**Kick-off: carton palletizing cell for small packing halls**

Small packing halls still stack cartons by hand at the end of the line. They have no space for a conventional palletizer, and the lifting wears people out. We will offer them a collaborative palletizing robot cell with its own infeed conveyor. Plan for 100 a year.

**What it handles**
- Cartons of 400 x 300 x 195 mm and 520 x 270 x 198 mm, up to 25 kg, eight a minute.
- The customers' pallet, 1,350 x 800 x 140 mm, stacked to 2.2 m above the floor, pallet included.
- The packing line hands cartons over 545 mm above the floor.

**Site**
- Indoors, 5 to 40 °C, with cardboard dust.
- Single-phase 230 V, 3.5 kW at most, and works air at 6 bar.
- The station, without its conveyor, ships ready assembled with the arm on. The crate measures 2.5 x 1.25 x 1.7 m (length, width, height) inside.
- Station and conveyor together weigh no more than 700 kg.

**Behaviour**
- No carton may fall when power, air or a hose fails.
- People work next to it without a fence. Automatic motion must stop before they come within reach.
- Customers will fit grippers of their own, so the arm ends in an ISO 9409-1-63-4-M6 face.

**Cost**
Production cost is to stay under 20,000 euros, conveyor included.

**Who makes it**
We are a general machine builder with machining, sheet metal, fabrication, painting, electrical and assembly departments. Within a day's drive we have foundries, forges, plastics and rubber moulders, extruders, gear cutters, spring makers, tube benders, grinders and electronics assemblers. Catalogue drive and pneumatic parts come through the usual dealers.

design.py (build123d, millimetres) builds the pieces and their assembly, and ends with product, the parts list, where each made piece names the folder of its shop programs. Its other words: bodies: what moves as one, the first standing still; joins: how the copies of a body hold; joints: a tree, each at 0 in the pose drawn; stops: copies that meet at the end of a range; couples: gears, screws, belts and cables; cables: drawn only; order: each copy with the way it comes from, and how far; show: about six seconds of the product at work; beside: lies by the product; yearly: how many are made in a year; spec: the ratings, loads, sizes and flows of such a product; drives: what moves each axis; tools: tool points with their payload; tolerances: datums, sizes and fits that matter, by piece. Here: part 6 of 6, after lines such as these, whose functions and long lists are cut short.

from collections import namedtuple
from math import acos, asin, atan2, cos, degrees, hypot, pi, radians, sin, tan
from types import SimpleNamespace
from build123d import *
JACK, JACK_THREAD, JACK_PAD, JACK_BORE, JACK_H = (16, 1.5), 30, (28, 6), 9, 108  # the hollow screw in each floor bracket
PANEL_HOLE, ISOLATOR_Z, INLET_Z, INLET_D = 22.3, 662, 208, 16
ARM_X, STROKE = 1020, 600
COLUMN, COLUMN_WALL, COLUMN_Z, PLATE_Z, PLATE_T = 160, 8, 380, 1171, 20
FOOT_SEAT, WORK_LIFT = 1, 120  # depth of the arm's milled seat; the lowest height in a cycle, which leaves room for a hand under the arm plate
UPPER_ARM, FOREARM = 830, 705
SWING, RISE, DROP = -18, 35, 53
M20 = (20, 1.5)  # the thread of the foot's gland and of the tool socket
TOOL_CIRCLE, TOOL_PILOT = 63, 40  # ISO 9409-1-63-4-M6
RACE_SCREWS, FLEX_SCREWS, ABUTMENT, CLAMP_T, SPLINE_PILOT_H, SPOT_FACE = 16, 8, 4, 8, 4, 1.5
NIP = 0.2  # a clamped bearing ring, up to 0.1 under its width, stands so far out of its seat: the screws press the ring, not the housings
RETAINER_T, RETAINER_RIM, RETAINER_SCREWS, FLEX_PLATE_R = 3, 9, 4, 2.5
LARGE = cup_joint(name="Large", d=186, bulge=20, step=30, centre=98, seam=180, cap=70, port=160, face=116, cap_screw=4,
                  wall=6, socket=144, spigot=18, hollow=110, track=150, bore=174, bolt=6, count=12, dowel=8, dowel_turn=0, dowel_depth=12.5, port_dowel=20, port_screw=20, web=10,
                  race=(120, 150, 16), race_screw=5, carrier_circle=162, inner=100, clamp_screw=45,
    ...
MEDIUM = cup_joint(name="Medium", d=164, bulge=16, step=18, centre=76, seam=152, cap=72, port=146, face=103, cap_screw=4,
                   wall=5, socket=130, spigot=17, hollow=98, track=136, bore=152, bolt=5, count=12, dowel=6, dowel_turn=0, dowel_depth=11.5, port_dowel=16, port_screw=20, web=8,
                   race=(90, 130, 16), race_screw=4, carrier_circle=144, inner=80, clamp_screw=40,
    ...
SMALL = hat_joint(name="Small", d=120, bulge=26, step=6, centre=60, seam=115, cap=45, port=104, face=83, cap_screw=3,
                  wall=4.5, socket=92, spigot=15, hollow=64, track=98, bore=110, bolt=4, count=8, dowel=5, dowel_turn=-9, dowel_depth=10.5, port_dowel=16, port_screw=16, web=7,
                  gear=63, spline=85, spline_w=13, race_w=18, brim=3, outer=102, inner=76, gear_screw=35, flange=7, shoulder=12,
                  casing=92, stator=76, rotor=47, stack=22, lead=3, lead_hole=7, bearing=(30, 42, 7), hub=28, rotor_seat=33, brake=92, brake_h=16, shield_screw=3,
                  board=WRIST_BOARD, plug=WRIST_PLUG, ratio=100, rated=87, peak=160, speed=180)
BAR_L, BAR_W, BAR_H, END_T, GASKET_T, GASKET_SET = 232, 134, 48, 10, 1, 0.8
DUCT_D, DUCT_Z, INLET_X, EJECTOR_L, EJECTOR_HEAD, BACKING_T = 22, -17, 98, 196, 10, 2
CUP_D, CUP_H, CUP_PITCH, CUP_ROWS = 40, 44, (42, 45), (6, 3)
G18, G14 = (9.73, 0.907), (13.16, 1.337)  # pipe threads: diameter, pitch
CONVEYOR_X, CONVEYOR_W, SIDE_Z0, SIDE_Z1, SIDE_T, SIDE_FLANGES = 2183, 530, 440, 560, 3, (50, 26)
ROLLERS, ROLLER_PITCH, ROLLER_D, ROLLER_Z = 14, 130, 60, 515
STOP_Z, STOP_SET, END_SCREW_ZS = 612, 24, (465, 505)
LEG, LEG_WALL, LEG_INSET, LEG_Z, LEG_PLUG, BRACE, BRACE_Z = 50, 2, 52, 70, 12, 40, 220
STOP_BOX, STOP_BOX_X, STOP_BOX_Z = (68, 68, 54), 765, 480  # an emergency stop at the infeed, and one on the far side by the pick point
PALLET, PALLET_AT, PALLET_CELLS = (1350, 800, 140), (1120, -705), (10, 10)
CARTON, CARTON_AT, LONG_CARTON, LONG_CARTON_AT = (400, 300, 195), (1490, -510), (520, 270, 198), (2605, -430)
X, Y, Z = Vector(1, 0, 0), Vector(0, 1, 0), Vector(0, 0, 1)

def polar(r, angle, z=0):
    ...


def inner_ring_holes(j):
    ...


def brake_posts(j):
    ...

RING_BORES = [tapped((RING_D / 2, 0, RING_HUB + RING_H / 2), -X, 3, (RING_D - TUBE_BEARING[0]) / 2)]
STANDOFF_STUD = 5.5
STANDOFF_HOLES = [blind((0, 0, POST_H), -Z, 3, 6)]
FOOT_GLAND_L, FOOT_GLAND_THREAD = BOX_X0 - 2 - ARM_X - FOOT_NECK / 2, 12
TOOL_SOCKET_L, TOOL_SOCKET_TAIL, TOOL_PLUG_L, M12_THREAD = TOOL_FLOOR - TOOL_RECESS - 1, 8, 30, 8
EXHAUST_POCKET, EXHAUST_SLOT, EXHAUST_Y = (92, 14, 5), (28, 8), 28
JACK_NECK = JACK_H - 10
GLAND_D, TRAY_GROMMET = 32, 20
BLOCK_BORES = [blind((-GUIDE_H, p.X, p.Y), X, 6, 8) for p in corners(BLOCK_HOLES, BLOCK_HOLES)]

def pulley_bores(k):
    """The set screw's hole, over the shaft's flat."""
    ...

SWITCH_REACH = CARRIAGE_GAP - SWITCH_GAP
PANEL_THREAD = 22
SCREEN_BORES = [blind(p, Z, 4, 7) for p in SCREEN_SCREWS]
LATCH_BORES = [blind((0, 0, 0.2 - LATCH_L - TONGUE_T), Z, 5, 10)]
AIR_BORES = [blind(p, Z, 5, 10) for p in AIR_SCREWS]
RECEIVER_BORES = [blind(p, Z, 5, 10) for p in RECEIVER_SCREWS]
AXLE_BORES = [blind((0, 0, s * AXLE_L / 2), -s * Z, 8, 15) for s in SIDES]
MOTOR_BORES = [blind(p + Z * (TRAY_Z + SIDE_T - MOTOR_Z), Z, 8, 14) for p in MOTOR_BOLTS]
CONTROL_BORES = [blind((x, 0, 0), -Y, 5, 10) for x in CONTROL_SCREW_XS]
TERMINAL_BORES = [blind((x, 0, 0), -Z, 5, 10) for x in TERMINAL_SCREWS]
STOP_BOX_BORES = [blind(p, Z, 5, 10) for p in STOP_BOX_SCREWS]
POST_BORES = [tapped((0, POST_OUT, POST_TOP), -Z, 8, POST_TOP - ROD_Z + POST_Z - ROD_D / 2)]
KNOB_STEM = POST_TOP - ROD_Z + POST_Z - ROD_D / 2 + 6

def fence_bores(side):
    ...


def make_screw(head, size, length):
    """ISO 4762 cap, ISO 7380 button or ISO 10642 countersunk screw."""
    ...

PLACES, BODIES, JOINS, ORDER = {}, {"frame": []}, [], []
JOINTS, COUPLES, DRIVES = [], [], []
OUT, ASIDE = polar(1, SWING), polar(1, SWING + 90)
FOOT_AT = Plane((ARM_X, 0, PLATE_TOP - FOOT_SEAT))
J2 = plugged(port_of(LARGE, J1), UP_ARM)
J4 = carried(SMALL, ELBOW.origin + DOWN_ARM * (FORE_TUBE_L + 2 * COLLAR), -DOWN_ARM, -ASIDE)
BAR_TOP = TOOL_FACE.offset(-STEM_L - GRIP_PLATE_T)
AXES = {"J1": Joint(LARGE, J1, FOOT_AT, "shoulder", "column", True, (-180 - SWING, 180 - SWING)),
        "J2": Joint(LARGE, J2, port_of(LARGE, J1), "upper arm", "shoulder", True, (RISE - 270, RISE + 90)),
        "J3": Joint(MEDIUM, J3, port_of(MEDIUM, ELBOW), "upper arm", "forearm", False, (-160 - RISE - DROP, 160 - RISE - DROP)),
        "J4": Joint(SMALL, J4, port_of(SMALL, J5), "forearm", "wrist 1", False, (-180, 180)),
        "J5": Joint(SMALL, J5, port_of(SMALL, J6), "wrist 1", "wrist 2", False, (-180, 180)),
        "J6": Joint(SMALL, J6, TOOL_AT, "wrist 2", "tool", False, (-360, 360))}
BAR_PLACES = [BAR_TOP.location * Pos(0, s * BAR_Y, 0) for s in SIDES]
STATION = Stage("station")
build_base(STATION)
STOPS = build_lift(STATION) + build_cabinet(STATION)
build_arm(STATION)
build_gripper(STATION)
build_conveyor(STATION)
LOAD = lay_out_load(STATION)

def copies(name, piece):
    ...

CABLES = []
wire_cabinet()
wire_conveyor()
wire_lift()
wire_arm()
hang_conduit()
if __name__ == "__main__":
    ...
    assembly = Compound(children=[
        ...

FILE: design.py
        *copies("Button screw M5x12 with thread lock", make_screw("button", 5, 12)),  # Button screw M5x12 with thread lock
        *copies("Button screw M5x16 with thread lock", make_screw("button", 5, 16)),  # Button screw M5x16 with thread lock
        *copies("Button screw M6x12 with thread lock", make_screw("button", 6, 12)),  # Button screw M6x12 with thread lock
        *copies("Button screw M6x16 with thread lock", make_screw("button", 6, 16)),  # Button screw M6x16 with thread lock
        *copies("Button screw M8x12 with thread lock", make_screw("button", 8, 12)),  # Button screw M8x12 with thread lock
        *copies("Button screw M8x16 with thread lock", make_screw("button", 8, 16)),  # Button screw M8x16 with thread lock
        *copies("Button screw M8x20 with thread lock", make_screw("button", 8, 20)),  # Button screw M8x20 with thread lock
        *copies("Cap screw M3x6", make_screw("cap", 3, 6)),  # Cap screw M3x6
        *copies("Cap screw M3x16", make_screw("cap", 3, 16)),  # Cap screw M3x16
        *copies("Cap screw M3x20", make_screw("cap", 3, 20)),  # Cap screw M3x20
        *copies("Cap screw M4x16", make_screw("cap", 4, 16)),  # Cap screw M4x16
        *copies("Cap screw M4x30", make_screw("cap", 4, 30)),  # Cap screw M4x30
        *copies("Cap screw M4x35", make_screw("cap", 4, 35)),  # Cap screw M4x35
        *copies("Cap screw M4x40", make_screw("cap", 4, 40)),  # Cap screw M4x40
        *copies("Cap screw M5x16", make_screw("cap", 5, 16)),  # Cap screw M5x16
        *copies("Cap screw M5x30", make_screw("cap", 5, 30)),  # Cap screw M5x30
        *copies("Cap screw M5x45", make_screw("cap", 5, 45)),  # Cap screw M5x45
        *copies("Cap screw M6x12", make_screw("cap", 6, 12)),  # Cap screw M6x12
        *copies("Cap screw M6x16", make_screw("cap", 6, 16)),  # Cap screw M6x16
        *copies("Cap screw M6x20", make_screw("cap", 6, 20)),  # Cap screw M6x20
        *copies("Cap screw M6x25", make_screw("cap", 6, 25)),  # Cap screw M6x25
        *copies("Cap screw M6x30", make_screw("cap", 6, 30)),  # Cap screw M6x30
        *copies("Cap screw M6x35", make_screw("cap", 6, 35)),  # Cap screw M6x35
        *copies("Cap screw M6x50", make_screw("cap", 6, 50)),  # Cap screw M6x50
        *copies("Cap screw M8x16", make_screw("cap", 8, 16)),  # Cap screw M8x16
        *copies("Cap screw M8x25", make_screw("cap", 8, 25)),  # Cap screw M8x25
        *copies("Cap screw M8x30", make_screw("cap", 8, 30)),  # Cap screw M8x30
        *copies("Cap screw M8x35", make_screw("cap", 8, 35)),  # Cap screw M8x35
        *copies("Cap screw M8x60", make_screw("cap", 8, 60)),  # Cap screw M8x60
        *copies("Cap screw M10x30", make_screw("cap", 10, 30)),  # Cap screw M10x30
        *copies("Cap screw M10x35", make_screw("cap", 10, 35)),  # Cap screw M10x35
        *copies("Cap screw M10x40", make_screw("cap", 10, 40)),  # Cap screw M10x40
        *copies("Cap screw M12x40", make_screw("cap", 12, 40)),  # Cap screw M12x40
        *copies("Cap screw M14x40", make_screw("cap", 14, 40)),  # Cap screw M14x40
        *copies("Cap screw M16x50", make_screw("cap", 16, 50)),  # Cap screw M16x50
        *copies("Countersunk screw M3x10 with thread lock", make_screw("sunk", 3, 10)),  # Countersunk screw M3x10 with thread lock
        *copies("Countersunk screw M4x16 with thread lock", make_screw("sunk", 4, 16)),  # Countersunk screw M4x16 with thread lock
        *copies("Countersunk screw M4x20 with thread lock", make_screw("sunk", 4, 20)),  # Countersunk screw M4x20 with thread lock
        *copies("Countersunk screw M5x16 with thread lock", make_screw("sunk", 5, 16)),  # Countersunk screw M5x16 with thread lock
        *copies("Countersunk screw M5x20 with thread lock", make_screw("sunk", 5, 20)),  # Countersunk screw M5x20 with thread lock
        *copies("Countersunk screw M5x35 with thread lock", make_screw("sunk", 5, 35)),  # Countersunk screw M5x35 with thread lock
        *copies("Countersunk screw M6x16 with thread lock", make_screw("sunk", 6, 16)),  # Countersunk screw M6x16 with thread lock
        *copies("Countersunk screw M6x20 with thread lock", make_screw("sunk", 6, 20)),  # Countersunk screw M6x20 with thread lock
        *copies("Countersunk screw M6x35 with thread lock", make_screw("sunk", 6, 35)),  # Countersunk screw M6x35 with thread lock
    ])


def seat_depth(radius, shoulder_side, z_shoulder, face):
    """A bearing seat whose depth is held to 0.05 from its shoulder, so that the ring always stands out of it."""
    return {"datums": [(radius + shoulder_side, 0, z_shoulder), (radius, 0, (z_shoulder + face.Z) / 2)], "features": [{"at": face, "place": 0.05}]}


BETWEEN_SCREWS = 180 / RACE_SCREWS
SEAT_DEPTHS = {**{f"{j.name} bearing carrier": seat_depth(j.race[1] / 2, -1.5, j.z_race, polar(j.carrier_circle / 2, BETWEEN_SCREWS, j.z_clamp - NIP)) for j in (LARGE, MEDIUM)},
               **{f"{j.name} output flange": seat_depth(j.race[0] / 2, 1.5, j.z_race, polar(j.inner / 2, BETWEEN_SCREWS, j.z_clamp - NIP)) for j in (LARGE, MEDIUM)},
               **{f"{j.name} motor casing": seat_depth(j.bearing[1] / 2, -1.5, j.z_front + j.bearing[2], polar((j.bearing[1] + RETAINER_RIM) / 2, 0, j.z_front + NIP))
                  for j in (LARGE, MEDIUM, SMALL)}}


def made(folder, material, finish):
    return {"folder": folder, "material": material, "finish": finish}


def bought(name, material, finish, grams, **words):
    return {"bought": name, "material": material, "finish": finish, "grams": grams, **words}


def threads(holes):
    return [{"male": False, "d": h.d, "pitch": h.pitch, "from": h.at, "to": h.at + h.along * h.thread} for h in holes]


def male(d, pitch, z0, z1):
    return {"male": True, "d": d, "pitch": pitch, "from": [0, 0, z0], "to": [0, 0, z1]}


def female(d, pitch, z0, z1):
    return {**male(d, pitch, z0, z1), "male": False}


def cups_at(x, y, z, turn=0, lift=WORK_LIFT):
    """The joints' values that set the level gripper's cups at that point, turned by turn from the x axis."""
    offset, r = CUPS - J4.origin, hypot(x - ARM_X, y)
    aside = (CUPS - FOOT_AT.origin).dot(ASIDE)
    swing = degrees(atan2(y, x - ARM_X) - asin(aside / r))
    reach, rise = (r**2 - aside**2) ** 0.5 - offset.dot(OUT), z - offset.Z - J2.origin.Z - lift
    span = hypot(reach, rise)
    upper, fore = (degrees(acos((span**2 + a**2 - b**2) / (2 * span * a))) for a, b in ((UPPER_ARM, FOREARM), (FOREARM, UPPER_ARM)))
    j2, j3 = RISE - degrees(atan2(rise, reach)) - upper, upper + fore - RISE - DROP
    return {name: round(value, 1) for name, value in {"lift": lift, "J1": swing - SWING, "J2": j2, "J3": j3, "J4": j2 + j3, "J5": 0, "J6": turn - swing}.items()}


CUPS = BAR_TOP.offset(-BAR_H - CUP_H).origin
PICK = Vector(CONVEYOR_X + STOP_SET + CARTON[0] / 2, 0, ROLLER_Z + ROLLER_D / 2 + CARTON[2])
SET_DOWN = Vector(CARTON_AT[0], CARTON_AT[1] - CARTON[1] - 20, PALLET[2] + CARTON[2])
STEEL, SHEET_STEEL, STAINLESS, ALUMINIUM, HARD_ALUMINIUM, CASTING = "mild steel S235", "steel DC01", "stainless steel 304", "aluminium 6061-T6", "aluminium 7075-T6", "aluminium A356"
BLACK, WHITE, GRAPHITE, ANODISED = "#1f2325 paint", "#dde1e9 paint", "#34383d paint", "#2c2f33 aluminium"
PANEL_MALE = [male(PANEL_THREAD, 1, 0, -22)]
LARGE_GEAR, MEDIUM_GEAR = (f"strain wave reducer component set size {size}, {j.ratio}:1, cup type, {j.spline} across" for size, j in ((50, LARGE), (40, MEDIUM)))
SMALL_GEAR = f"strain wave reducer size 25, {SMALL.ratio}:1, hat type with crossed roller bearing, flange {SMALL.bore}"
TRUNK_PAIR, WRIST_PAIR = (f"keyed, latching plug and socket, 60 V, two poles of {amps} A and eight for signals" for amps in (70, 30))

product = {
    "name": "Collaborative palletizing robot station",
    "yearly": 100,
    "pieces": {
        "Deck": made("deck", STEEL, BLACK),
        "Base rail": made("base_rail", STEEL, BLACK),
        "Bearer": made("bearer", STEEL, BLACK),
        "Pad": made("pad", STEEL, BLACK),
        "Nose plate": made("nose_plate", STEEL, BLACK),
        "Crossbar": made("crossbar", STEEL, BLACK),
        "Floor bracket": made("floor_bracket", STEEL, BLACK),
        "Jack screw": bought("hollow levelling screw M16x1.5 x 108, bore 9, pad 28", "steel", "blackened steel", 115, threads=[male(*JACK, JACK_PAD[1], JACK_NECK)]),
        "Jack lock nut": bought("thin nut M16x1.5, ISO 8675", "steel", "blackened steel", 18, threads=[female(*JACK, 0, 8)]),
        "Plinth bar": made("plinth_bar", STEEL, BLACK),
        "Lift sole": made("lift_sole", STEEL, BLACK),
        "Lift upright": made("lift_upright", STEEL, BLACK),
        "Gusset": made("gusset", STEEL, BLACK),
        "Bridge leg": made("bridge_leg", STEEL, BLACK),
        "Bridge": made("bridge", STEEL, "blackened steel"),
        "Bridge shim": bought("laminated peel shim 30 x 20 x 2.5 for M8, leaves of 0.05", "stainless steel", "stainless steel", 9),
        "Servo plate": made("servo_plate", STEEL, BLACK),
        "Crossbar pad": made("crossbar_pad", STEEL, BLACK),
        "Column": made("column", STEEL, BLACK),
        "Column cleat": made("column_cleat", STEEL, BLACK),
        "Cable riser": made("cable_riser", STEEL, BLACK),
        "Riser tab": made("riser_tab", STEEL, BLACK),
        "Roof filler": made("roof_filler", STEEL, BLACK),
        "Carriage plate": made("carriage_plate", STEEL, BLACK),
        "Arm plate": made("arm_plate", STEEL, BLACK),
        "Safety edge": bought("self-adhesive safety edge 8 x 8 with end resistor, 24 V, ISO 13856-2", "rubber EPDM", "black rubber", 70),
        "Stop lug": made("stop_lug", STEEL, BLACK),
        "Nut plate": made("nut_plate", STEEL, "blackened steel"),
        "Brake seat": made("brake_seat", ALUMINIUM, "aluminium"),
        "Lift brake": bought("spring-applied brake 24 V 20 W, 6 N m", "steel", "zinc steel", 1050),
        "Lift brake disc": bought("spring-applied brake 24 V 20 W, 6 N m", "steel", "dark grey paint", 100),
        "Castor": bought("swivel castor 75, 300 kg, 97 high, plate 80 x 80", "steel", "grey paint", 950),
        "Lift rail": bought("profile rail guide HGR25 with HGH25CA blocks", "steel", "steel", 2820),
        "Lift rail block": bought("profile rail guide HGR25 with HGH25CA blocks", "steel", "steel", 510, threads=threads(BLOCK_BORES)),
        "Limit switch": bought("inductive safety limit switch M12x1, 24 V, two channels", "brass", "nickel", 45, threads=[male(12, 1, 0, -PLATE_T - SWITCH_REACH)]),
        "Ball screw": bought("ball screw 25 x 10 with flanged nut", "steel", "steel", 2900),
        "Ball nut": bought("ball screw 25 x 10 with flanged nut", "steel", "steel", 520),
        "Screw bearing housing": bought("ball screw support bearing 20 mm with lock nut, pilot 57, four holes on 70", "steel", "blackened steel", 780),
        "Screw bearing inner ring": bought("ball screw support bearing 20 mm with lock nut, pilot 57, four holes on 70", "steel", "steel", 220),
        "Lift servo": bought("servo motor 750 W 220 V, 2.4 N m, 3000 rpm, with 3.2 N m brake and absolute encoder", "aluminium", "black paint", 3550),
        "Lift servo shaft": bought("servo motor 750 W 220 V, 2.4 N m, 3000 rpm, with 3.2 N m brake and absolute encoder", "steel", "steel", 150),
        "Motor pulley": bought("timing pulley HTD 5M, 20 teeth, 15 wide", "aluminium", "aluminium", 42, threads=threads(pulley_bores(0))),
        "Screw pulley": bought("timing pulley HTD 5M, 40 teeth, 15 wide", "aluminium", "aluminium", 170, threads=threads(pulley_bores(1))),
        "Timing belt": bought("timing belt HTD 450-5M-15", "rubber", "black rubber", 28),
        "Lower buffer": bought("polyurethane buffer 40 x 48, M8", "rubber", "black rubber", 85, threads=[male(8, 1.25, 0, -11)]),
        "Upper buffer": bought("rubber buffer 30 x 15, M8", "rubber", "black rubber", 25, threads=[male(8, 1.25, 0, -11)]),
        "Cabinet wall": made("cabinet_wall", SHEET_STEEL, WHITE),
        "Door wall": made("door_wall", SHEET_STEEL, WHITE),
        "Cabinet top": made("cabinet_top", SHEET_STEEL, WHITE),
        "Door": made("door", SHEET_STEEL, WHITE),
        "Rear cover": made("rear_cover", SHEET_STEEL, WHITE),
        "Rear roof": made("rear_roof", SHEET_STEEL, WHITE),
        "Junction tray": made("junction_tray", SHEET_STEEL, WHITE),
        "Junction cover": made("junction_cover", SHEET_STEEL, WHITE),
        "Door stop": made("door_stop", STEEL, WHITE),
        "Hinge post": made("hinge_post", STEEL, WHITE),
        "Seam post": made("seam_post", STEEL, WHITE),
        "Roof ledge": made("roof_ledge", STEEL, WHITE),
        "Backplate boss": made("backplate_boss", STEEL, WHITE),
        "Cover foot": made("cover_foot", STEEL, WHITE),
        "Near middle panel": made("near_middle_panel", SHEET_STEEL, WHITE),
        "Far middle panel": made("far_middle_panel", SHEET_STEEL, WHITE),
        "Backplate": made("backplate", "galvanised steel DX51D", "zinc steel"),
        "Touch panel": bought("touch panel 12 inch, 24 V 20 W", "aluminium", "dark grey paint", 2200, threads=threads(SCREEN_BORES)),
        "Touch panel glass": bought("touch panel 12 inch, 24 V 20 W", "glass", "#93b5a0 plastic", 140),
        "Push button": bought("metal push button 22 mm, 24 V", "stainless steel", "stainless steel", 35, threads=PANEL_MALE),
        "Pallet button": bought("lit metal push button 22 mm, 24 V", "stainless steel", "stainless steel", 35, threads=PANEL_MALE),
        "Reset button": bought("raised push button 22 mm, 24 V", "PA6", "#d8203c plastic", 30, threads=PANEL_MALE),
        "Brake release key": bought("key switch 22 mm with spring return to the middle from both sides, 60 V DC 4 A", "PA6", "black plastic", 60, threads=PANEL_MALE),
        "Emergency stop button": bought("emergency stop button 22 mm, 40 mm mushroom, two break contacts", "PA6", "#e02a30 plastic", 70, threads=PANEL_MALE),
        "Dome lamp": bought("three-colour signal lamp 22 mm, 24 V 1 W", "PC", "white plastic", 40, threads=PANEL_MALE),
        "Panel nut": bought("panel nut M22x1", "brass", "nickel", 6, threads=[female(PANEL_THREAD, 1, 0, 4)]),
        "Isolator plate": bought("rotary isolator switch 32 A 230 V, two poles, 64 mm plate", "PA6", "#d98a1c plastic", 45, threads=[male(PANEL_THREAD, 1, 0, -14)]),
        "Isolator handle": bought("rotary isolator switch 32 A 230 V, two poles, 64 mm plate", "PA6", "#a8141c plastic", 20),
        "Isolator switch": bought("switch block 32 A 230 V of the rotary isolator", "PA6", "grey plastic", 150, threads=[female(PANEL_THREAD, 1, 0, -16)]),
        "Filter grille": bought("filter grille 150 x 150", "ABS", "#9a9c94 plastic", 130),
        "Fan grille": bought("filter fan 150 x 150, 24 V 8 W", "ABS", "#9a9c94 plastic", 130),
        "Fan": bought("filter fan 150 x 150, 24 V 8 W", "PBT", "black plastic", 280),
        "DIN rail": bought("top hat rail 35 x 7.5, EN 60715", "steel", "zinc steel", 220),
        "Wiring duct": bought("slotted wiring duct 40 x 40", "PVC", "grey plastic", 190),

        "Earth terminals": bought("earth and neutral terminal blocks 6 mm2", "PA6", "#8fb53c plastic", 160),
        "I/O module": bought("I/O module 32 in, 32 out, 24 V 5 W", "PA6", "#40454a plastic", 350),
        "24 V supply": bought("power supply 230 V to 24 V 10 A", "PA6", "#b8bcc0 plastic", 1000),
        "Safety relay": bought("configurable two-channel safety relay 24 V, PL d, with 20 inputs, an input for a safety edge, monitored reset and delayed outputs", "PA6", "#e8c21c plastic", 350),
        "Contactor": bought("contactor 25 A 230 V, four poles and mirror contact, coil 24 V with suppressor", "PA6", "#e4e4e0 plastic", 420),
        "Breaker": bought("circuit breaker C16 230 V, two poles", "PA6", "#f0f0ec plastic", 240),
        "DC breaker": bought("circuit breaker C50 60 V DC", "PA6", "#f0f0ec plastic", 120),
        "DC contactor": bought("contactor 80 A 60 V DC, three poles and mirror contact, coil 24 V with suppressor", "PA6", "#e4e4e0 plastic", 950),
        "Brake breaker": bought("circuit breaker C4 60 V DC", "PA6", "#f0f0ec plastic", 120),
        "Residual current breaker": bought("residual current circuit breaker C6 230 V 30 mA, two poles", "PA6", "#f0f0ec plastic", 220),
        "Lift drive": bought("servo drive 750 W 230 V with safe torque off, safely limited speed, safe direction, braking chopper and two brake outputs", "aluminium", "#30343a plastic", 1300),
        "Braking resistor": bought("aluminium-clad braking resistor 50 ohm 300 W with thermal switch", "aluminium", "aluminium", 650),
        "48 V supply": bought("power supply 230 V to 48 V 62 A with braking chopper", "aluminium", "aluminium", 4000),
        "Robot controller": bought("robot controller 24 V 40 W with CAN and EtherCAT", "aluminium", "dark grey paint", 4500),
        "24 V circuit protector": bought("electronic circuit breaker 24 V, five channels set to 3, 2, 2, 2 and 0.5 A", "PA6", "#40454a plastic", 220),
        "Latch housing": bought("quarter-turn latch M22 with detent", "zinc", "chrome", 25, threads=[male(PANEL_THREAD, 1, 0, -12)]),
        "Latch insert": bought("quarter-turn latch M22 with detent", "zinc", "chrome", 12, threads=threads(LATCH_BORES)),
        "Latch tongue": bought("cranked latch tongue 40 mm", "steel", "zinc steel", 19),
        "Hinge wall leaf": bought("screw-on hinge 50 x 56", "zinc", "chrome", 60),
        "Hinge door leaf": bought("screw-on hinge 50 x 56", "zinc", "chrome", 50),
        "Filter regulator": bought("filter regulator G1/4 with shut-off valve, gauge and 24 V pressure switch, 10 bar", "aluminium", "light grey paint", 480, threads=threads(AIR_BORES)),
        "Solenoid valve": bought("3/2 solenoid valve G1/4 with two solenoids, 24 V 3 W", "aluminium", "aluminium", 320, threads=threads(AIR_BORES)),
        "Air receiver": bought("air receiver 5 L, 16 bar, with inlet non-return valve and manual vent", "stainless steel", "stainless steel", 2600, threads=threads(RECEIVER_BORES)),
        "Grommet": bought("cable grommet 16 x 11", "rubber", "black rubber", 1),
        "Tray grommet": bought("cable grommet 20 x 15", "rubber", "black rubber", 1.5),
        "Edge grommet": bought("cable grommet 10 x 5", "rubber", "black rubber", 0.5),
        "Stem grommet": bought("cable grommet 12 x 7", "rubber", "black rubber", 1),
        "Deck grommet": bought("cable grommet 20 x 15 for a 10 mm wall", "rubber", "black rubber", 3),
        "Crossbar grommet": bought("cable grommet 20 x 15 for a 5 mm wall", "rubber", "black rubber", 2),
        "Entry seal": bought("strain relief grommet 32 for 7, 7, 6, 4 and 10 mm", "rubber", "black rubber", 5),
        "Air manifold": bought("push-in air manifold, 10 mm to two 8 mm", "PBT", "black plastic", 35),
        "Mains inlet": bought("mains inlet plug 230 V 16 A, M12 S-coded, L N PE, M16x1.5", "PA6", "black plastic", 12, threads=[male(INLET_D, 1.5, 0, -10)]),
        "Guard socket": bought("panel socket M12, eight poles, 24 V, M16x1.5", "brass", "nickel", 25, threads=[male(INLET_D, 1.5, 0, -10)]),
        "Inlet nut": bought("panel nut M16x1.5", "brass", "nickel", 4, threads=[female(INLET_D, 1.5, 0, 4)]),
        "Earth stud": bought("earth stud M6 with toothed washer, ring lugs and nut", "steel", "zinc steel", 10),
        "Cable saddle": bought("end bracket with strain relief for an energy chain 14 x 38, bend radius 55", "PA6", "black plastic", 16),
        "Terminal block": bought("terminal block, 76 A", "PA6", "grey plastic", 90),
        "Conduit gland": bought("conduit gland M32x1.5", "PA6", "black plastic", 18, threads=[male(GLAND_D, 1.5, 0, -10)]),
        "Gland nut": bought("gland nut M32x1.5", "PA6", "black plastic", 3, threads=[female(GLAND_D, 1.5, 0, 4)]),
        "Arm foot": made("arm_foot", ALUMINIUM, GRAPHITE),
        "Foot gland": bought("cable gland M20x1.5 with O-ring and insert for 6, 6 and 4 mm, IP68", "PA6", "black plastic", 8, threads=[male(*M20, -1, -FOOT_GLAND_THREAD)]),
        "Large housing": made("large_housing", CASTING, GRAPHITE),
        "Large cap": made("large_cap", CASTING, GRAPHITE),
        "Large cap gasket": made("large_cap_gasket", "rubber NBR", "black rubber"),
        "Large output flange": made("large_output_flange", HARD_ALUMINIUM, ANODISED),
        "Large bearing carrier": made("large_bearing_carrier", ALUMINIUM, "aluminium"),
        "Large clamp ring": made("large_clamp_ring", "steel C45", "blackened steel"),
        "Large flexspline clamp plate": made("large_flexspline_clamp_plate", "steel C45", "blackened steel"),
        "Large gear casing": made("large_gear_casing", ALUMINIUM, "aluminium"),
        "Large motor casing": made("large_motor_casing", ALUMINIUM, "aluminium"),
        "Large end shield": made("large_end_shield", ALUMINIUM, "aluminium"),
        "Large rotor shaft": made("large_rotor_shaft", "steel C45", "steel"),
        "Large cable tube": made("large_cable_tube", STAINLESS, "stainless steel"),
        "Large wave generator": bought(LARGE_GEAR, "steel", "steel", 900),
        "Large flexspline": bought(LARGE_GEAR, "steel", "steel", 400),
        "Large output bearing outer ring": bought("crossed roller bearing RB12016, 120x150x16", "steel", "steel", 390),
        "Large output bearing inner ring": bought("crossed roller bearing RB12016, 120x150x16", "steel", "steel", 330),
        "Large circular spline": bought(LARGE_GEAR, "steel", "steel", 1750),
        "Large stator": bought("frameless servo motor 120 x 50, 48 V 2500 W, 9 N m", "steel", "copper", 2500),
        "Large rotor": bought("frameless servo motor 120 x 50, 48 V 2500 W, 9 N m", "steel", "nickel", 1100),
        "Large brake": bought("spring-applied brake 48 V, 8 N m", "steel", "zinc steel", 1000, threads=threads(brake_posts(LARGE))),
        "Large brake disc": bought("spring-applied brake 48 V, 8 N m", "steel", "dark grey paint", 130),
        "Large lip seal": bought("shaft seal 150x174x8", "rubber NBR", "black rubber", 45),
        "Large cable tie": bought("heat-stabilised cable tie 500 x 4", "PA6", "black plastic", 2, flexible=True),
        "Medium housing": made("medium_housing", CASTING, GRAPHITE),
        "Medium cap": made("medium_cap", CASTING, GRAPHITE),
        "Medium cap gasket": made("medium_cap_gasket", "rubber NBR", "black rubber"),
        "Medium output flange": made("medium_output_flange", HARD_ALUMINIUM, ANODISED),
        "Medium bearing carrier": made("medium_bearing_carrier", ALUMINIUM, "aluminium"),
        "Medium clamp ring": made("medium_clamp_ring", "steel C45", "blackened steel"),
        "Medium flexspline clamp plate": made("medium_flexspline_clamp_plate", "steel C45", "blackened steel"),
        "Medium gear casing": made("medium_gear_casing", ALUMINIUM, "aluminium"),
        "Medium motor casing": made("medium_motor_casing", ALUMINIUM, "aluminium"),
        "Medium end shield": made("medium_end_shield", ALUMINIUM, "aluminium"),
        "Medium rotor shaft": made("medium_rotor_shaft", "steel C45", "steel"),
        "Medium cable tube": made("medium_cable_tube", STAINLESS, "stainless steel"),
        "Medium wave generator": bought(MEDIUM_GEAR, "steel", "steel", 450),
        "Medium flexspline": bought(MEDIUM_GEAR, "steel", "steel", 260),
        "Medium output bearing outer ring": bought("crossed roller bearing RB9016, 90x130x16", "steel", "steel", 440),
        "Medium output bearing inner ring": bought("crossed roller bearing RB9016, 90x130x16", "steel", "steel", 310),
        "Medium circular spline": bought(MEDIUM_GEAR, "steel", "steel", 950),
        "Medium stator": bought("frameless servo motor 94 x 40, 48 V 1400 W, 4.4 N m", "steel", "copper", 1250),
        "Medium rotor": bought("frameless servo motor 94 x 40, 48 V 1400 W, 4.4 N m", "steel", "nickel", 480),
        "Medium brake": bought("spring-applied brake 48 V, 4 N m", "steel", "zinc steel", 650, threads=threads(brake_posts(MEDIUM))),
        "Medium brake disc": bought("spring-applied brake 48 V, 4 N m", "steel", "dark grey paint", 110),
        "Medium lip seal": bought("shaft seal 136x152x6", "rubber NBR", "black rubber", 26),
        "Medium cable tie": bought("heat-stabilised cable tie 430 x 4", "PA6", "black plastic", 2, flexible=True),
        "Small housing": made("small_housing", CASTING, GRAPHITE),
        "Small cap": made("small_cap", CASTING, GRAPHITE),
        "Small cap gasket": made("small_cap_gasket", "rubber NBR", "black rubber"),
        "Small output flange": made("small_output_flange", ALUMINIUM, ANODISED),
        "Small motor casing": made("small_motor_casing", ALUMINIUM, "aluminium"),
        "Small end shield": made("small_end_shield", ALUMINIUM, "aluminium"),
        "Small rotor shaft": made("small_rotor_shaft", "steel C45", "steel"),
        "Small cable tube": made("small_cable_tube", STAINLESS, "stainless steel"),
        "Small wave generator": bought(SMALL_GEAR, "steel", "steel", 120),
        "Small flexspline": bought(SMALL_GEAR, "steel", "steel", 180),
        "Small output bearing outer ring": bought(SMALL_GEAR, "steel", "steel", 380),
        "Small output bearing inner ring": bought(SMALL_GEAR, "steel", "steel", 340, threads=threads(inner_ring_holes(SMALL))),
        "Small circular spline": bought(SMALL_GEAR, "steel", "steel", 230),
        "Small stator": bought("frameless servo motor 76 mm, 48 V 400 W, 1.3 N m", "steel", "copper", 480),
        "Small rotor": bought("frameless servo motor 76 mm, 48 V 400 W, 1.3 N m", "steel", "nickel", 140),
        "Small brake": bought("spring-applied brake 48 V, 2.5 N m", "steel", "zinc steel", 400, threads=threads(brake_posts(SMALL))),
        "Small brake disc": bought("spring-applied brake 48 V, 2.5 N m", "steel", "dark grey paint", 70),
        "Small lip seal": bought("shaft seal 98x110x5", "rubber NBR", "black rubber", 14),
        "Small cable tie": bought("heat-stabilised cable tie 360 x 4", "PA6", "black plastic", 2, flexible=True),
        "Elbow housing": made("elbow_housing", CASTING, GRAPHITE),
        "Elbow cap": made("elbow_cap", CASTING, GRAPHITE),
        "Bearing 6907 inner ring": bought("ball bearing 6907-2RS, 35x55x10", "steel", "steel", 24),
        "Bearing 6907 outer ring": bought("ball bearing 6907-2RS, 35x55x10", "steel", "steel", 50),
        "Wave spring 6907": bought("wave spring washer for bearing 6907, drawn as pressed", "spring steel", "blackened steel", 4),
        "Bearing retainer 6907": made("bearing_retainer_6907", STEEL, "blackened steel"),
        "Bearing 6806 inner ring": bought("ball bearing 6806-2RS, 30x42x7", "steel", "steel", 8),
        "Bearing 6806 outer ring": bought("ball bearing 6806-2RS, 30x42x7", "steel", "steel", 16),
        "Wave spring 6806": bought("wave spring washer for bearing 6806, drawn as pressed", "spring steel", "blackened steel", 2),
        "Bearing retainer 6806": made("bearing_retainer_6806", STEEL, "blackened steel"),
        "Bearing 6703 inner ring": bought("ball bearing 6703-2RS, 17x23x4", "steel", "steel", 1.5),
        "Bearing 6703 outer ring": bought("ball bearing 6703-2RS, 17x23x4", "steel", "steel", 2.5),
        "Motor encoder ring": bought("magnetic encoder ring 49 x 26", "steel", "dark grey plastic", 45),
        "Output encoder ring": bought("magnetic encoder ring 49 x 17 with hub", "steel", "dark grey plastic", 60, threads=threads(RING_BORES)),
        "Encoder head": bought("dual absolute encoder read head, 20 bit, 3.3 V", "FR4", "green plastic", 24),
        "Standoff": bought("hexagon standoff M3 x 10, male and female", "brass", "brass", 2, threads=[male(3, 0.5, 0, -STANDOFF_STUD), *threads(STANDOFF_HOLES)]),
        "Gap pad": bought("self-adhesive thermal gap pad 21 x 10 x 4, 5 W/mK", "silicone", "grey rubber", 2.4),
        "Felt ring": bought("felt sealing ring 18 x 22 x 4", "felt", "light grey felt", 0.2),
        "Drive board": made("drive_board", "FR4", "green plastic"),
        "Large drive board": made("large_drive_board", "FR4", "green plastic"),
        "Trunk lead clamp": bought("slit strain relief grommet 22 for 6, 6 and 4 mm", "rubber", "black rubber", 2),
        "Wrist lead clamp": bought("slit strain relief grommet 22 for three of 4 mm", "rubber", "black rubber", 2),
        "Trunk plug": bought(TRUNK_PAIR, "PA6", "#e8c21c plastic", 14),
        "Trunk socket": bought(TRUNK_PAIR, "PA6", "#e8c21c plastic", 11),
        "Wrist plug": bought(WRIST_PAIR, "PA6", "#e8c21c plastic", 4),
        "Wrist socket": bought(WRIST_PAIR, "PA6", "#e8c21c plastic", 3),
        "Shoulder adapter": made("shoulder_adapter", ALUMINIUM, GRAPHITE),
        "Elbow adapter": made("elbow_adapter", ALUMINIUM, GRAPHITE),
        "Forearm adapter": made("forearm_adapter", ALUMINIUM, GRAPHITE),
        "Wrist adapter": made("wrist_adapter", ALUMINIUM, GRAPHITE),
        "Upper arm tube": made("upper_arm_tube", ALUMINIUM, GRAPHITE),
        "Forearm tube": made("forearm_tube", ALUMINIUM, GRAPHITE),
        "Upper arm band": bought("band clamp 110 with conduit holder", "stainless steel", "stainless steel", 55, flexible=True),
        "Upper arm conduit holder": bought("band clamp 110 with conduit holder", "PA6", "black plastic", 12),
        "Forearm band": bought("band clamp 95 with conduit holder", "stainless steel", "stainless steel", 55, flexible=True),
        "Forearm conduit holder": bought("band clamp 95 with conduit holder", "PA6", "black plastic", 12),
        "Tool flange": made("tool_flange", ALUMINIUM, ANODISED),
        "Tool socket": bought("panel socket M12, eight poles, 24 V, M20x1.5, IP67", "brass", "nickel", 35,
                              threads=[male(*M20, 0, -TOOL_SOCKET_L), female(12, 1, -TOOL_SOCKET_L, M12_THREAD + 2 - TOOL_SOCKET_L)]),
        "Tool plug": bought("plug M12, eight poles, 24 V, with two leads", "PA6", "black plastic", 12, threads=[male(12, 1, 0, M12_THREAD)]),
        "Stem flange": made("stem_flange", ALUMINIUM, "aluminium"),
        "Stem foot": made("stem_foot", ALUMINIUM, "aluminium"),
        "Stem tube": made("stem_tube", ALUMINIUM, "aluminium"),
        "Gripper plate": made("gripper_plate", ALUMINIUM, "aluminium"),
        "Vacuum bar": made("vacuum_bar", "aluminium 6063-T6", "aluminium"),
        "Exhaust end plate": made("exhaust_end_plate", ALUMINIUM, ANODISED),
        "Blind end plate": made("blind_end_plate", ALUMINIUM, ANODISED),
        "Bar gasket": made("bar_gasket", "rubber NBR", "black rubber"),
        "Backing plate": made("backing_plate", "aluminium 5052-H32", ANODISED),
        "Ejector": bought("multistage vacuum ejector cartridge with holder, silencer and vacuum non-return valve, 4 bar 120 L/min", "aluminium", "aluminium", 90),
        "O-ring": bought("O-ring 18 x 2 NBR", "rubber NBR", "black rubber", 0.25),
        "Suction cup": bought("bellows suction cup 40 mm, G1/8, with flow check valve", "silicone", "#2f86cf plastic", 20, threads=[male(*G18, 0, 5.5)]),
        "Air fitting": bought("push-in fitting G1/4 for 8 mm tube", "brass", "nickel", 20, threads=[male(*G14, 0, -7)]),
        "Vacuum switch": bought("vacuum switch G1/8, 24 V", "brass", "nickel", 22, threads=[male(*G18, 0, -5)]),
        "Release valve": bought("2/2 solenoid vent valve G1/8, normally closed, 24 V 2 W", "brass", "black plastic", 28, threads=[male(*G18, 0, -5)]),
        "Motor tray": made("motor_tray", STAINLESS, "stainless steel"),
        "Conveyor side": made("conveyor_side", STAINLESS, "stainless steel"),
        "Conveyor leg": made("conveyor_leg", STAINLESS, "stainless steel"),
        "Brace": made("brace", STAINLESS, "stainless steel"),
        "Tie pad": made("tie_pad", STAINLESS, "stainless steel"),
        "Leg plug": made("leg_plug", STAINLESS, "stainless steel"),
        "End block": made("end_block", STAINLESS, "stainless steel"),
        "End stop": made("end_stop", STAINLESS, "stainless steel"),
        "Conveyor tie": made("conveyor_tie", STAINLESS, "stainless steel"),
        "Infeed guard": made("infeed_guard", STEEL, "#f07a35 paint"),
        "Levelling foot": bought("levelling foot 70, M12, with lock nut", "stainless steel", "stainless steel", 190, threads=[male(12, 1.75, LEG_Z, LEG_Z + 40)]),
        "Speed controller": bought("motor speed controller 230 V 400 W with run input and encoder input", "aluminium", "light grey paint", 1100, threads=threads(CONTROL_BORES)),
        "Terminal box": bought("terminal box 120 x 66, IP54", "PA6", "black plastic", 220, threads=threads(TERMINAL_BORES)),
        "Stop box": bought("box for an emergency stop button, 68 x 68, IP65", "PC", "#e8c21c plastic", 110,
                           threads=[*threads(STOP_BOX_BORES), female(PANEL_THREAD, 1, STOP_BOX[2], STOP_BOX[2] - 4)]),
        "Conveyor gearmotor": bought("geared motor 230 V 200 W, 100 rpm, with encoder", "aluminium", "#3a423e paint", 7200, threads=threads(MOTOR_BORES)),
        "Gearmotor pulley": bought("geared motor 230 V 200 W, 100 rpm, with encoder", "steel", "steel", 550),
        "Roller axle": bought("grooved conveyor roller 60 x 524 with bearings", "steel", "steel", 720, threads=threads(AXLE_BORES)),
        "Roller": bought("grooved conveyor roller 60 x 524 with bearings", "stainless steel", "stainless steel", 1250),
        "Drive belt": bought("round belt 6 x 420, stretched by a tenth", "TPU", "#4fbf8f plastic", 14),
        "Roller belt": bought("round belt 6 x 385, stretched by a tenth", "TPU", "#4fbf8f plastic", 13),
        "Carton sensor": bought("photoelectric switch 24 V", "ABS", "black plastic", 25),
        "Near guide back": bought("conveyor guide rail 32 x 16, polyethylene on steel", "stainless steel", "stainless steel", 960, threads=threads(fence_bores(-1))),
        "Far guide back": bought("conveyor guide rail 32 x 16, polyethylene on steel", "stainless steel", "stainless steel", 960, threads=threads(fence_bores(1))),
        "Guide strip": bought("conveyor guide rail 32 x 16, polyethylene on steel", "HDPE", "#55c99a plastic", 300),
        "Guide rod": bought("guide rail rod 12 x 180, M8", "stainless steel", "stainless steel", 162, threads=[male(8, 1.25, 0, -7)]),
        "Guide post": bought("guide rail bracket for 12 mm rod", "PA6-GF30", "black plastic", 210, threads=threads(POST_BORES)),
        "Star knob": bought("star knob 54, M8", "steel", "black plastic", 50, threads=[male(8, 1.25, 0, -KNOB_STEM)]),
        "Pallet": bought("grid pallet with nine double feet", "HDPE", "#34383a plastic", 9000, prop=True),
        "Carton": bought("filled carton 400 x 300 x 195", "card", "#c49a74 paint", 8000, prop=True),
        "Long carton": bought("filled carton 520 x 270 x 198", "card", "#c49a74 paint", 8000, prop=True),
        "Set screw M3x6 with thread lock": {"bought": "ISO4026 M3x6"},
        "Set screw M5x6 with thread lock": {"bought": "ISO4026 M5x6"},
        "Lock nut M4": {"bought": "ISO10511 M4"},
        "Lock nut M5": {"bought": "ISO7040 M5"},
        "Lock nut M6": {"bought": "ISO7040 M6"},
        "Lock nut M10": {"bought": "ISO7040 M10"},
        "Clinch nut M5": {"bought": "CLINCH M5"},
        "Dowel 6x14": {"bought": "ISO2338 6x14"},
        "Dowel 8x16": {"bought": "ISO2338 8x16"},
        "Pull dowel 5x16": bought("hardened dowel pin 5x16 with pulling thread, DIN 7979 D", "steel", "steel", 2.1),
        "Pull dowel 5x20": bought("hardened dowel pin 5x20 with pulling thread, DIN 7979 D", "steel", "steel", 2.7),
        "Pull dowel 6x16": bought("hardened dowel pin 6x16 with pulling thread, DIN 7979 D", "steel", "steel", 2.9),
        "Pull dowel 8x20": bought("hardened dowel pin 8x20 with pulling thread, DIN 7979 D", "steel", "steel", 6.8),
        "Pull dowel 8x32": bought("hardened dowel pin 8x32 with pulling thread, DIN 7979 D", "steel", "steel", 11.5),
        "Button screw M4x8 with thread lock": {"bought": "ISO7380 M4x8"},
        "Button screw M4x10 with thread lock": {"bought": "ISO7380 M4x10"},
        "Button screw M4x20 with thread lock": {"bought": "ISO7380 M4x20"},
        "Button screw M5x8 with thread lock": {"bought": "ISO7380 M5x8"},
        "Button screw M5x10 with thread lock": {"bought": "ISO7380 M5x10"},
        "Button screw M5x10 with nylon patch": {"bought": "ISO7380 M5x10"},
        "Button screw M5x12 with thread lock": {"bought": "ISO7380 M5x12"},
        "Button screw M5x16 with thread lock": {"bought": "ISO7380 M5x16"},
        "Button screw M6x12 with thread lock": {"bought": "ISO7380 M6x12"},
        "Button screw M6x16 with thread lock": {"bought": "ISO7380 M6x16"},
        "Button screw M8x12 with thread lock": {"bought": "ISO7380 M8x12"},
        "Button screw M8x16 with thread lock": {"bought": "ISO7380 M8x16"},
        "Button screw M8x20 with thread lock": {"bought": "ISO7380 M8x20"},
        "Cap screw M3x6": {"bought": "ISO4762 M3x6"},
        "Cap screw M3x16": {"bought": "ISO4762 M3x16"},
        "Cap screw M3x20": {"bought": "ISO4762 M3x20"},
        "Cap screw M4x16": {"bought": "ISO4762 M4x16"},
        "Cap screw M4x30": {"bought": "ISO4762 M4x30"},
        "Cap screw M4x35": {"bought": "ISO4762 M4x35"},
        "Cap screw M4x40": {"bought": "ISO4762 M4x40"},
        "Cap screw M5x16": {"bought": "ISO4762 M5x16"},
        "Cap screw M5x30": {"bought": "ISO4762 M5x30"},
        "Cap screw M5x45": {"bought": "ISO4762 M5x45"},
        "Cap screw M6x12": {"bought": "ISO4762 M6x12"},
        "Cap screw M6x16": {"bought": "ISO4762 M6x16"},
        "Cap screw M6x20": {"bought": "ISO4762 M6x20"},
        "Cap screw M6x25": {"bought": "ISO4762 M6x25"},
        "Cap screw M6x30": {"bought": "ISO4762 M6x30"},
        "Cap screw M6x35": {"bought": "ISO4762 M6x35"},
        "Cap screw M6x50": {"bought": "ISO4762 M6x50"},
        "Cap screw M8x16": {"bought": "ISO4762 M8x16"},
        "Cap screw M8x25": {"bought": "ISO4762 M8x25"},
        "Cap screw M8x30": {"bought": "ISO4762 M8x30"},
        "Cap screw M8x35": {"bought": "ISO4762 M8x35"},
        "Cap screw M8x60": {"bought": "ISO4762 M8x60"},
        "Cap screw M10x30": {"bought": "ISO4762 M10x30"},
        "Cap screw M10x35": {"bought": "ISO4762 M10x35"},
        "Cap screw M10x40": {"bought": "ISO4762 M10x40"},
        "Cap screw M12x40": {"bought": "ISO4762 M12x40"},
        "Cap screw M14x40": {"bought": "ISO4762 M14x40"},
        "Cap screw M16x50": {"bought": "ISO4762 M16x50"},
        "Countersunk screw M3x10 with thread lock": {"bought": "ISO10642 M3x10"},
        "Countersunk screw M4x16 with thread lock": {"bought": "ISO10642 M4x16"},
        "Countersunk screw M4x20 with thread lock": {"bought": "ISO10642 M4x20"},
        "Countersunk screw M5x16 with thread lock": {"bought": "ISO10642 M5x16"},
        "Countersunk screw M5x20 with thread lock": {"bought": "ISO10642 M5x20"},
        "Countersunk screw M5x35 with thread lock": {"bought": "ISO10642 M5x35"},
        "Countersunk screw M6x16 with thread lock": {"bought": "ISO10642 M6x16"},
        "Countersunk screw M6x20 with thread lock": {"bought": "ISO10642 M6x20"},
        "Countersunk screw M6x35 with thread lock": {"bought": "ISO10642 M6x35"},
    },
    "bodies": BODIES,
    "joins": JOINS,
    "joints": JOINTS,
    "stops": STOPS,
    "couples": COUPLES,
    "drives": DRIVES,
    "tools": [{"on": "Gripper plate-1", "at": CUPS, "payload_kg": 25}],
    # Rails. 230 V 16 A: inlet, isolator, breaker C16; from there to the 48 V supply, and through both contactors to the lift drive.
    # 230 V 6 A: residual current breaker C6; from there to the 24 V supply, and through the contactors' other two poles to the conveyor.
    # Earth: from the inlet to a stud on the wall, on to the earth terminals and the base, by loops to door and panels, and in its supply cable to the conveyor.
    # 48 V motor bus, 50 A; the controller plans each move to 60 A at most, and to 45 A while lift or conveyor runs: 48 V supply, DC breaker C50, both DC contactors, energy chain, terminal block,
    # then a red and a black 10 mm2 wire from board to board as far as J3; from J3's 30 A fuse 4 mm2 wires go on to the wrist.
    # 48 V safe line, 2 A: 48 V supply, brake breaker C4, the second pole of both DC contactors, and two cores of the bus cable. It alone feeds the joints' brakes and each board's 12 V and 3.3 V.
    # Each joint's leads end in a keyed plug: J1's in the foot, J3's in the elbow, J6's in the tool flange, and the others, like those in the links, under the next joint's cap.
    # 24 V 10 A: 24 V supply, circuit protector; 3 A to controller and touch panel, 2 A each to I/O module, safety relay and the lift's brakes,
    # and 0.5 A to the bus cable, whose thinnest track bears 1 A, for the vacuum switches. These report in series on one core; another brings the I/O module's 0.5 A output to both release valves.
    # Joint motors: three leads to the bridge on their own drive board. Joint brakes: two-core lead to its brake switch. Encoder heads: six-core lead to its controller.
    # Drive boards: CAN in the grey bus cable, from the robot controller to a resistor in the vacuum switches' plug. Lift servo and its brake: orange cable from the lift drive; its encoder: grey cable to the same.
    # Brake on the ball screw: lead to the lift drive, which closes it at every halt, and when the motor's load falls away because the belt has failed.
    # Braking resistor: four-core lead to the lift drive, two cores for its chopper and two for the thermal switch, on which the drive has the safety relay drop the contactors.
    # Conveyor motor and its encoder: speed controller, fed through the terminal box, and started and stopped by the grey lead from the I/O module.
    # Upper limit switch, carton sensor, pressure switch, buttons, lamps, fan and valve: a lead each to the I/O module.
    # Lower limit switch: lead to the safety relay. A cycle keeps the lift 120 up or more; below that it comes down only to park, at 10 mm/s.
    # Safety edge under the arm plate: yellow lead through the energy chain to the safety relay, which stops the lift and lets it run upward only; the controller backs it off.
    # Guard sockets: a two-channel lead each to the safety relay, for the scanner or light curtains of each side, which the cell's builder sets up. The joints have no safety-rated
    # limit of speed or force, so the relay closes for automatic work only while both report a free field; a person in either stops the station as the emergency stop does.
    # Emergency stops on the panel, at the infeed and by the pick point: yellow two-channel leads to the safety relay. This tells the controller to halt, and 0.5 s later takes the lift drive's torque off and drops all four contactors:
    # motor bus and safe line are open, so no bridge is driven, every brake closes whatever the motors feed back, and the conveyor stands; the vacuum stays.
    # The relay closes again only on the reset button, and only if each contactor's mirror contact, in the lead to its coil, shows that it has opened.
    # Brake release key: while it is held it bridges the safe line alone, so that the touch panel can open one joint's brake with the motor bus dead.
    # Held the other way, it has the safety relay feed the lift drive, which then runs upward only, at 10 mm/s, to free a hand.
    # Air, 6 bar 240 L/min: nipple, regulator set to 5 bar, non-return valve, receiver, valve, 10 mm tube through the energy chain, manifold, and an 8 mm tube through the conduit to each ejector.
    # When the supply fails, the pressure switch, set to 4.5 bar, has the arm set its carton down, which takes 2.4 s; the receiver feeds both ejectors for 2.5 s, from 4.5 down to 2.5 bar.
    # When a tube bursts, the ejectors' non-return valves shut the vacuum in; only the release valves let it go.
    # A black, grey or yellow cable in the cabinet holds all the cores of its load, the return too, and is drawn as one strand to the unit's terminal side
    "cables": CABLES,
    "order": ORDER + STATION.steps,
    "beside": LOAD,
    "show": [{"move": {"conveyor": 360, **cups_at(*PICK + Z * 130)}, "seconds": 0.9},
             {"move": cups_at(*PICK), "seconds": 0.4},
             {"move": {"conveyor": 1080, **cups_at(PICK.X - 250, -500, 1250, 90, WORK_LIFT + STROKE / 2), "J5": 10}, "seconds": 2},
             {"move": cups_at(*SET_DOWN + Z * 230, 180), "seconds": 2},
             {"move": cups_at(*SET_DOWN, 180), "seconds": 0.4},
             {"move": dict.fromkeys(AXES, 0), "seconds": 1.2}],
    # The radial dowels' holes are reamed through socket and spigot at once.
    "tolerances": {**SEAT_DEPTHS,
                   "together": [["Arm foot", "Large output flange"], ["Large housing", "Large output flange"], ["Large housing", "Shoulder adapter"], ["Medium housing", "Elbow adapter"],
                                ["Elbow housing", "Medium output flange"], ["Elbow housing", "Forearm adapter"], ["Small housing", "Wrist adapter"],
                                ["Small housing", "Small output flange"], ["Tool flange", "Small output flange"]]},
    "spec": {"grams": 620000, "volts": 230, "watts": 3500, "mates": [["Tool flange-1", f"PCD {TOOL_CIRCLE}"]],
             "flows": [{"of": "air", "bar": 4, "in": (place * Pos(INLET_X, 0, 18)).position, "bore": 2.5,
                        "out": (place * Pos(-BAR_L / 2 - BACKING_T - END_T + 1, EXHAUST_Y, DUCT_Z)).position} for place in BAR_PLACES]},
}
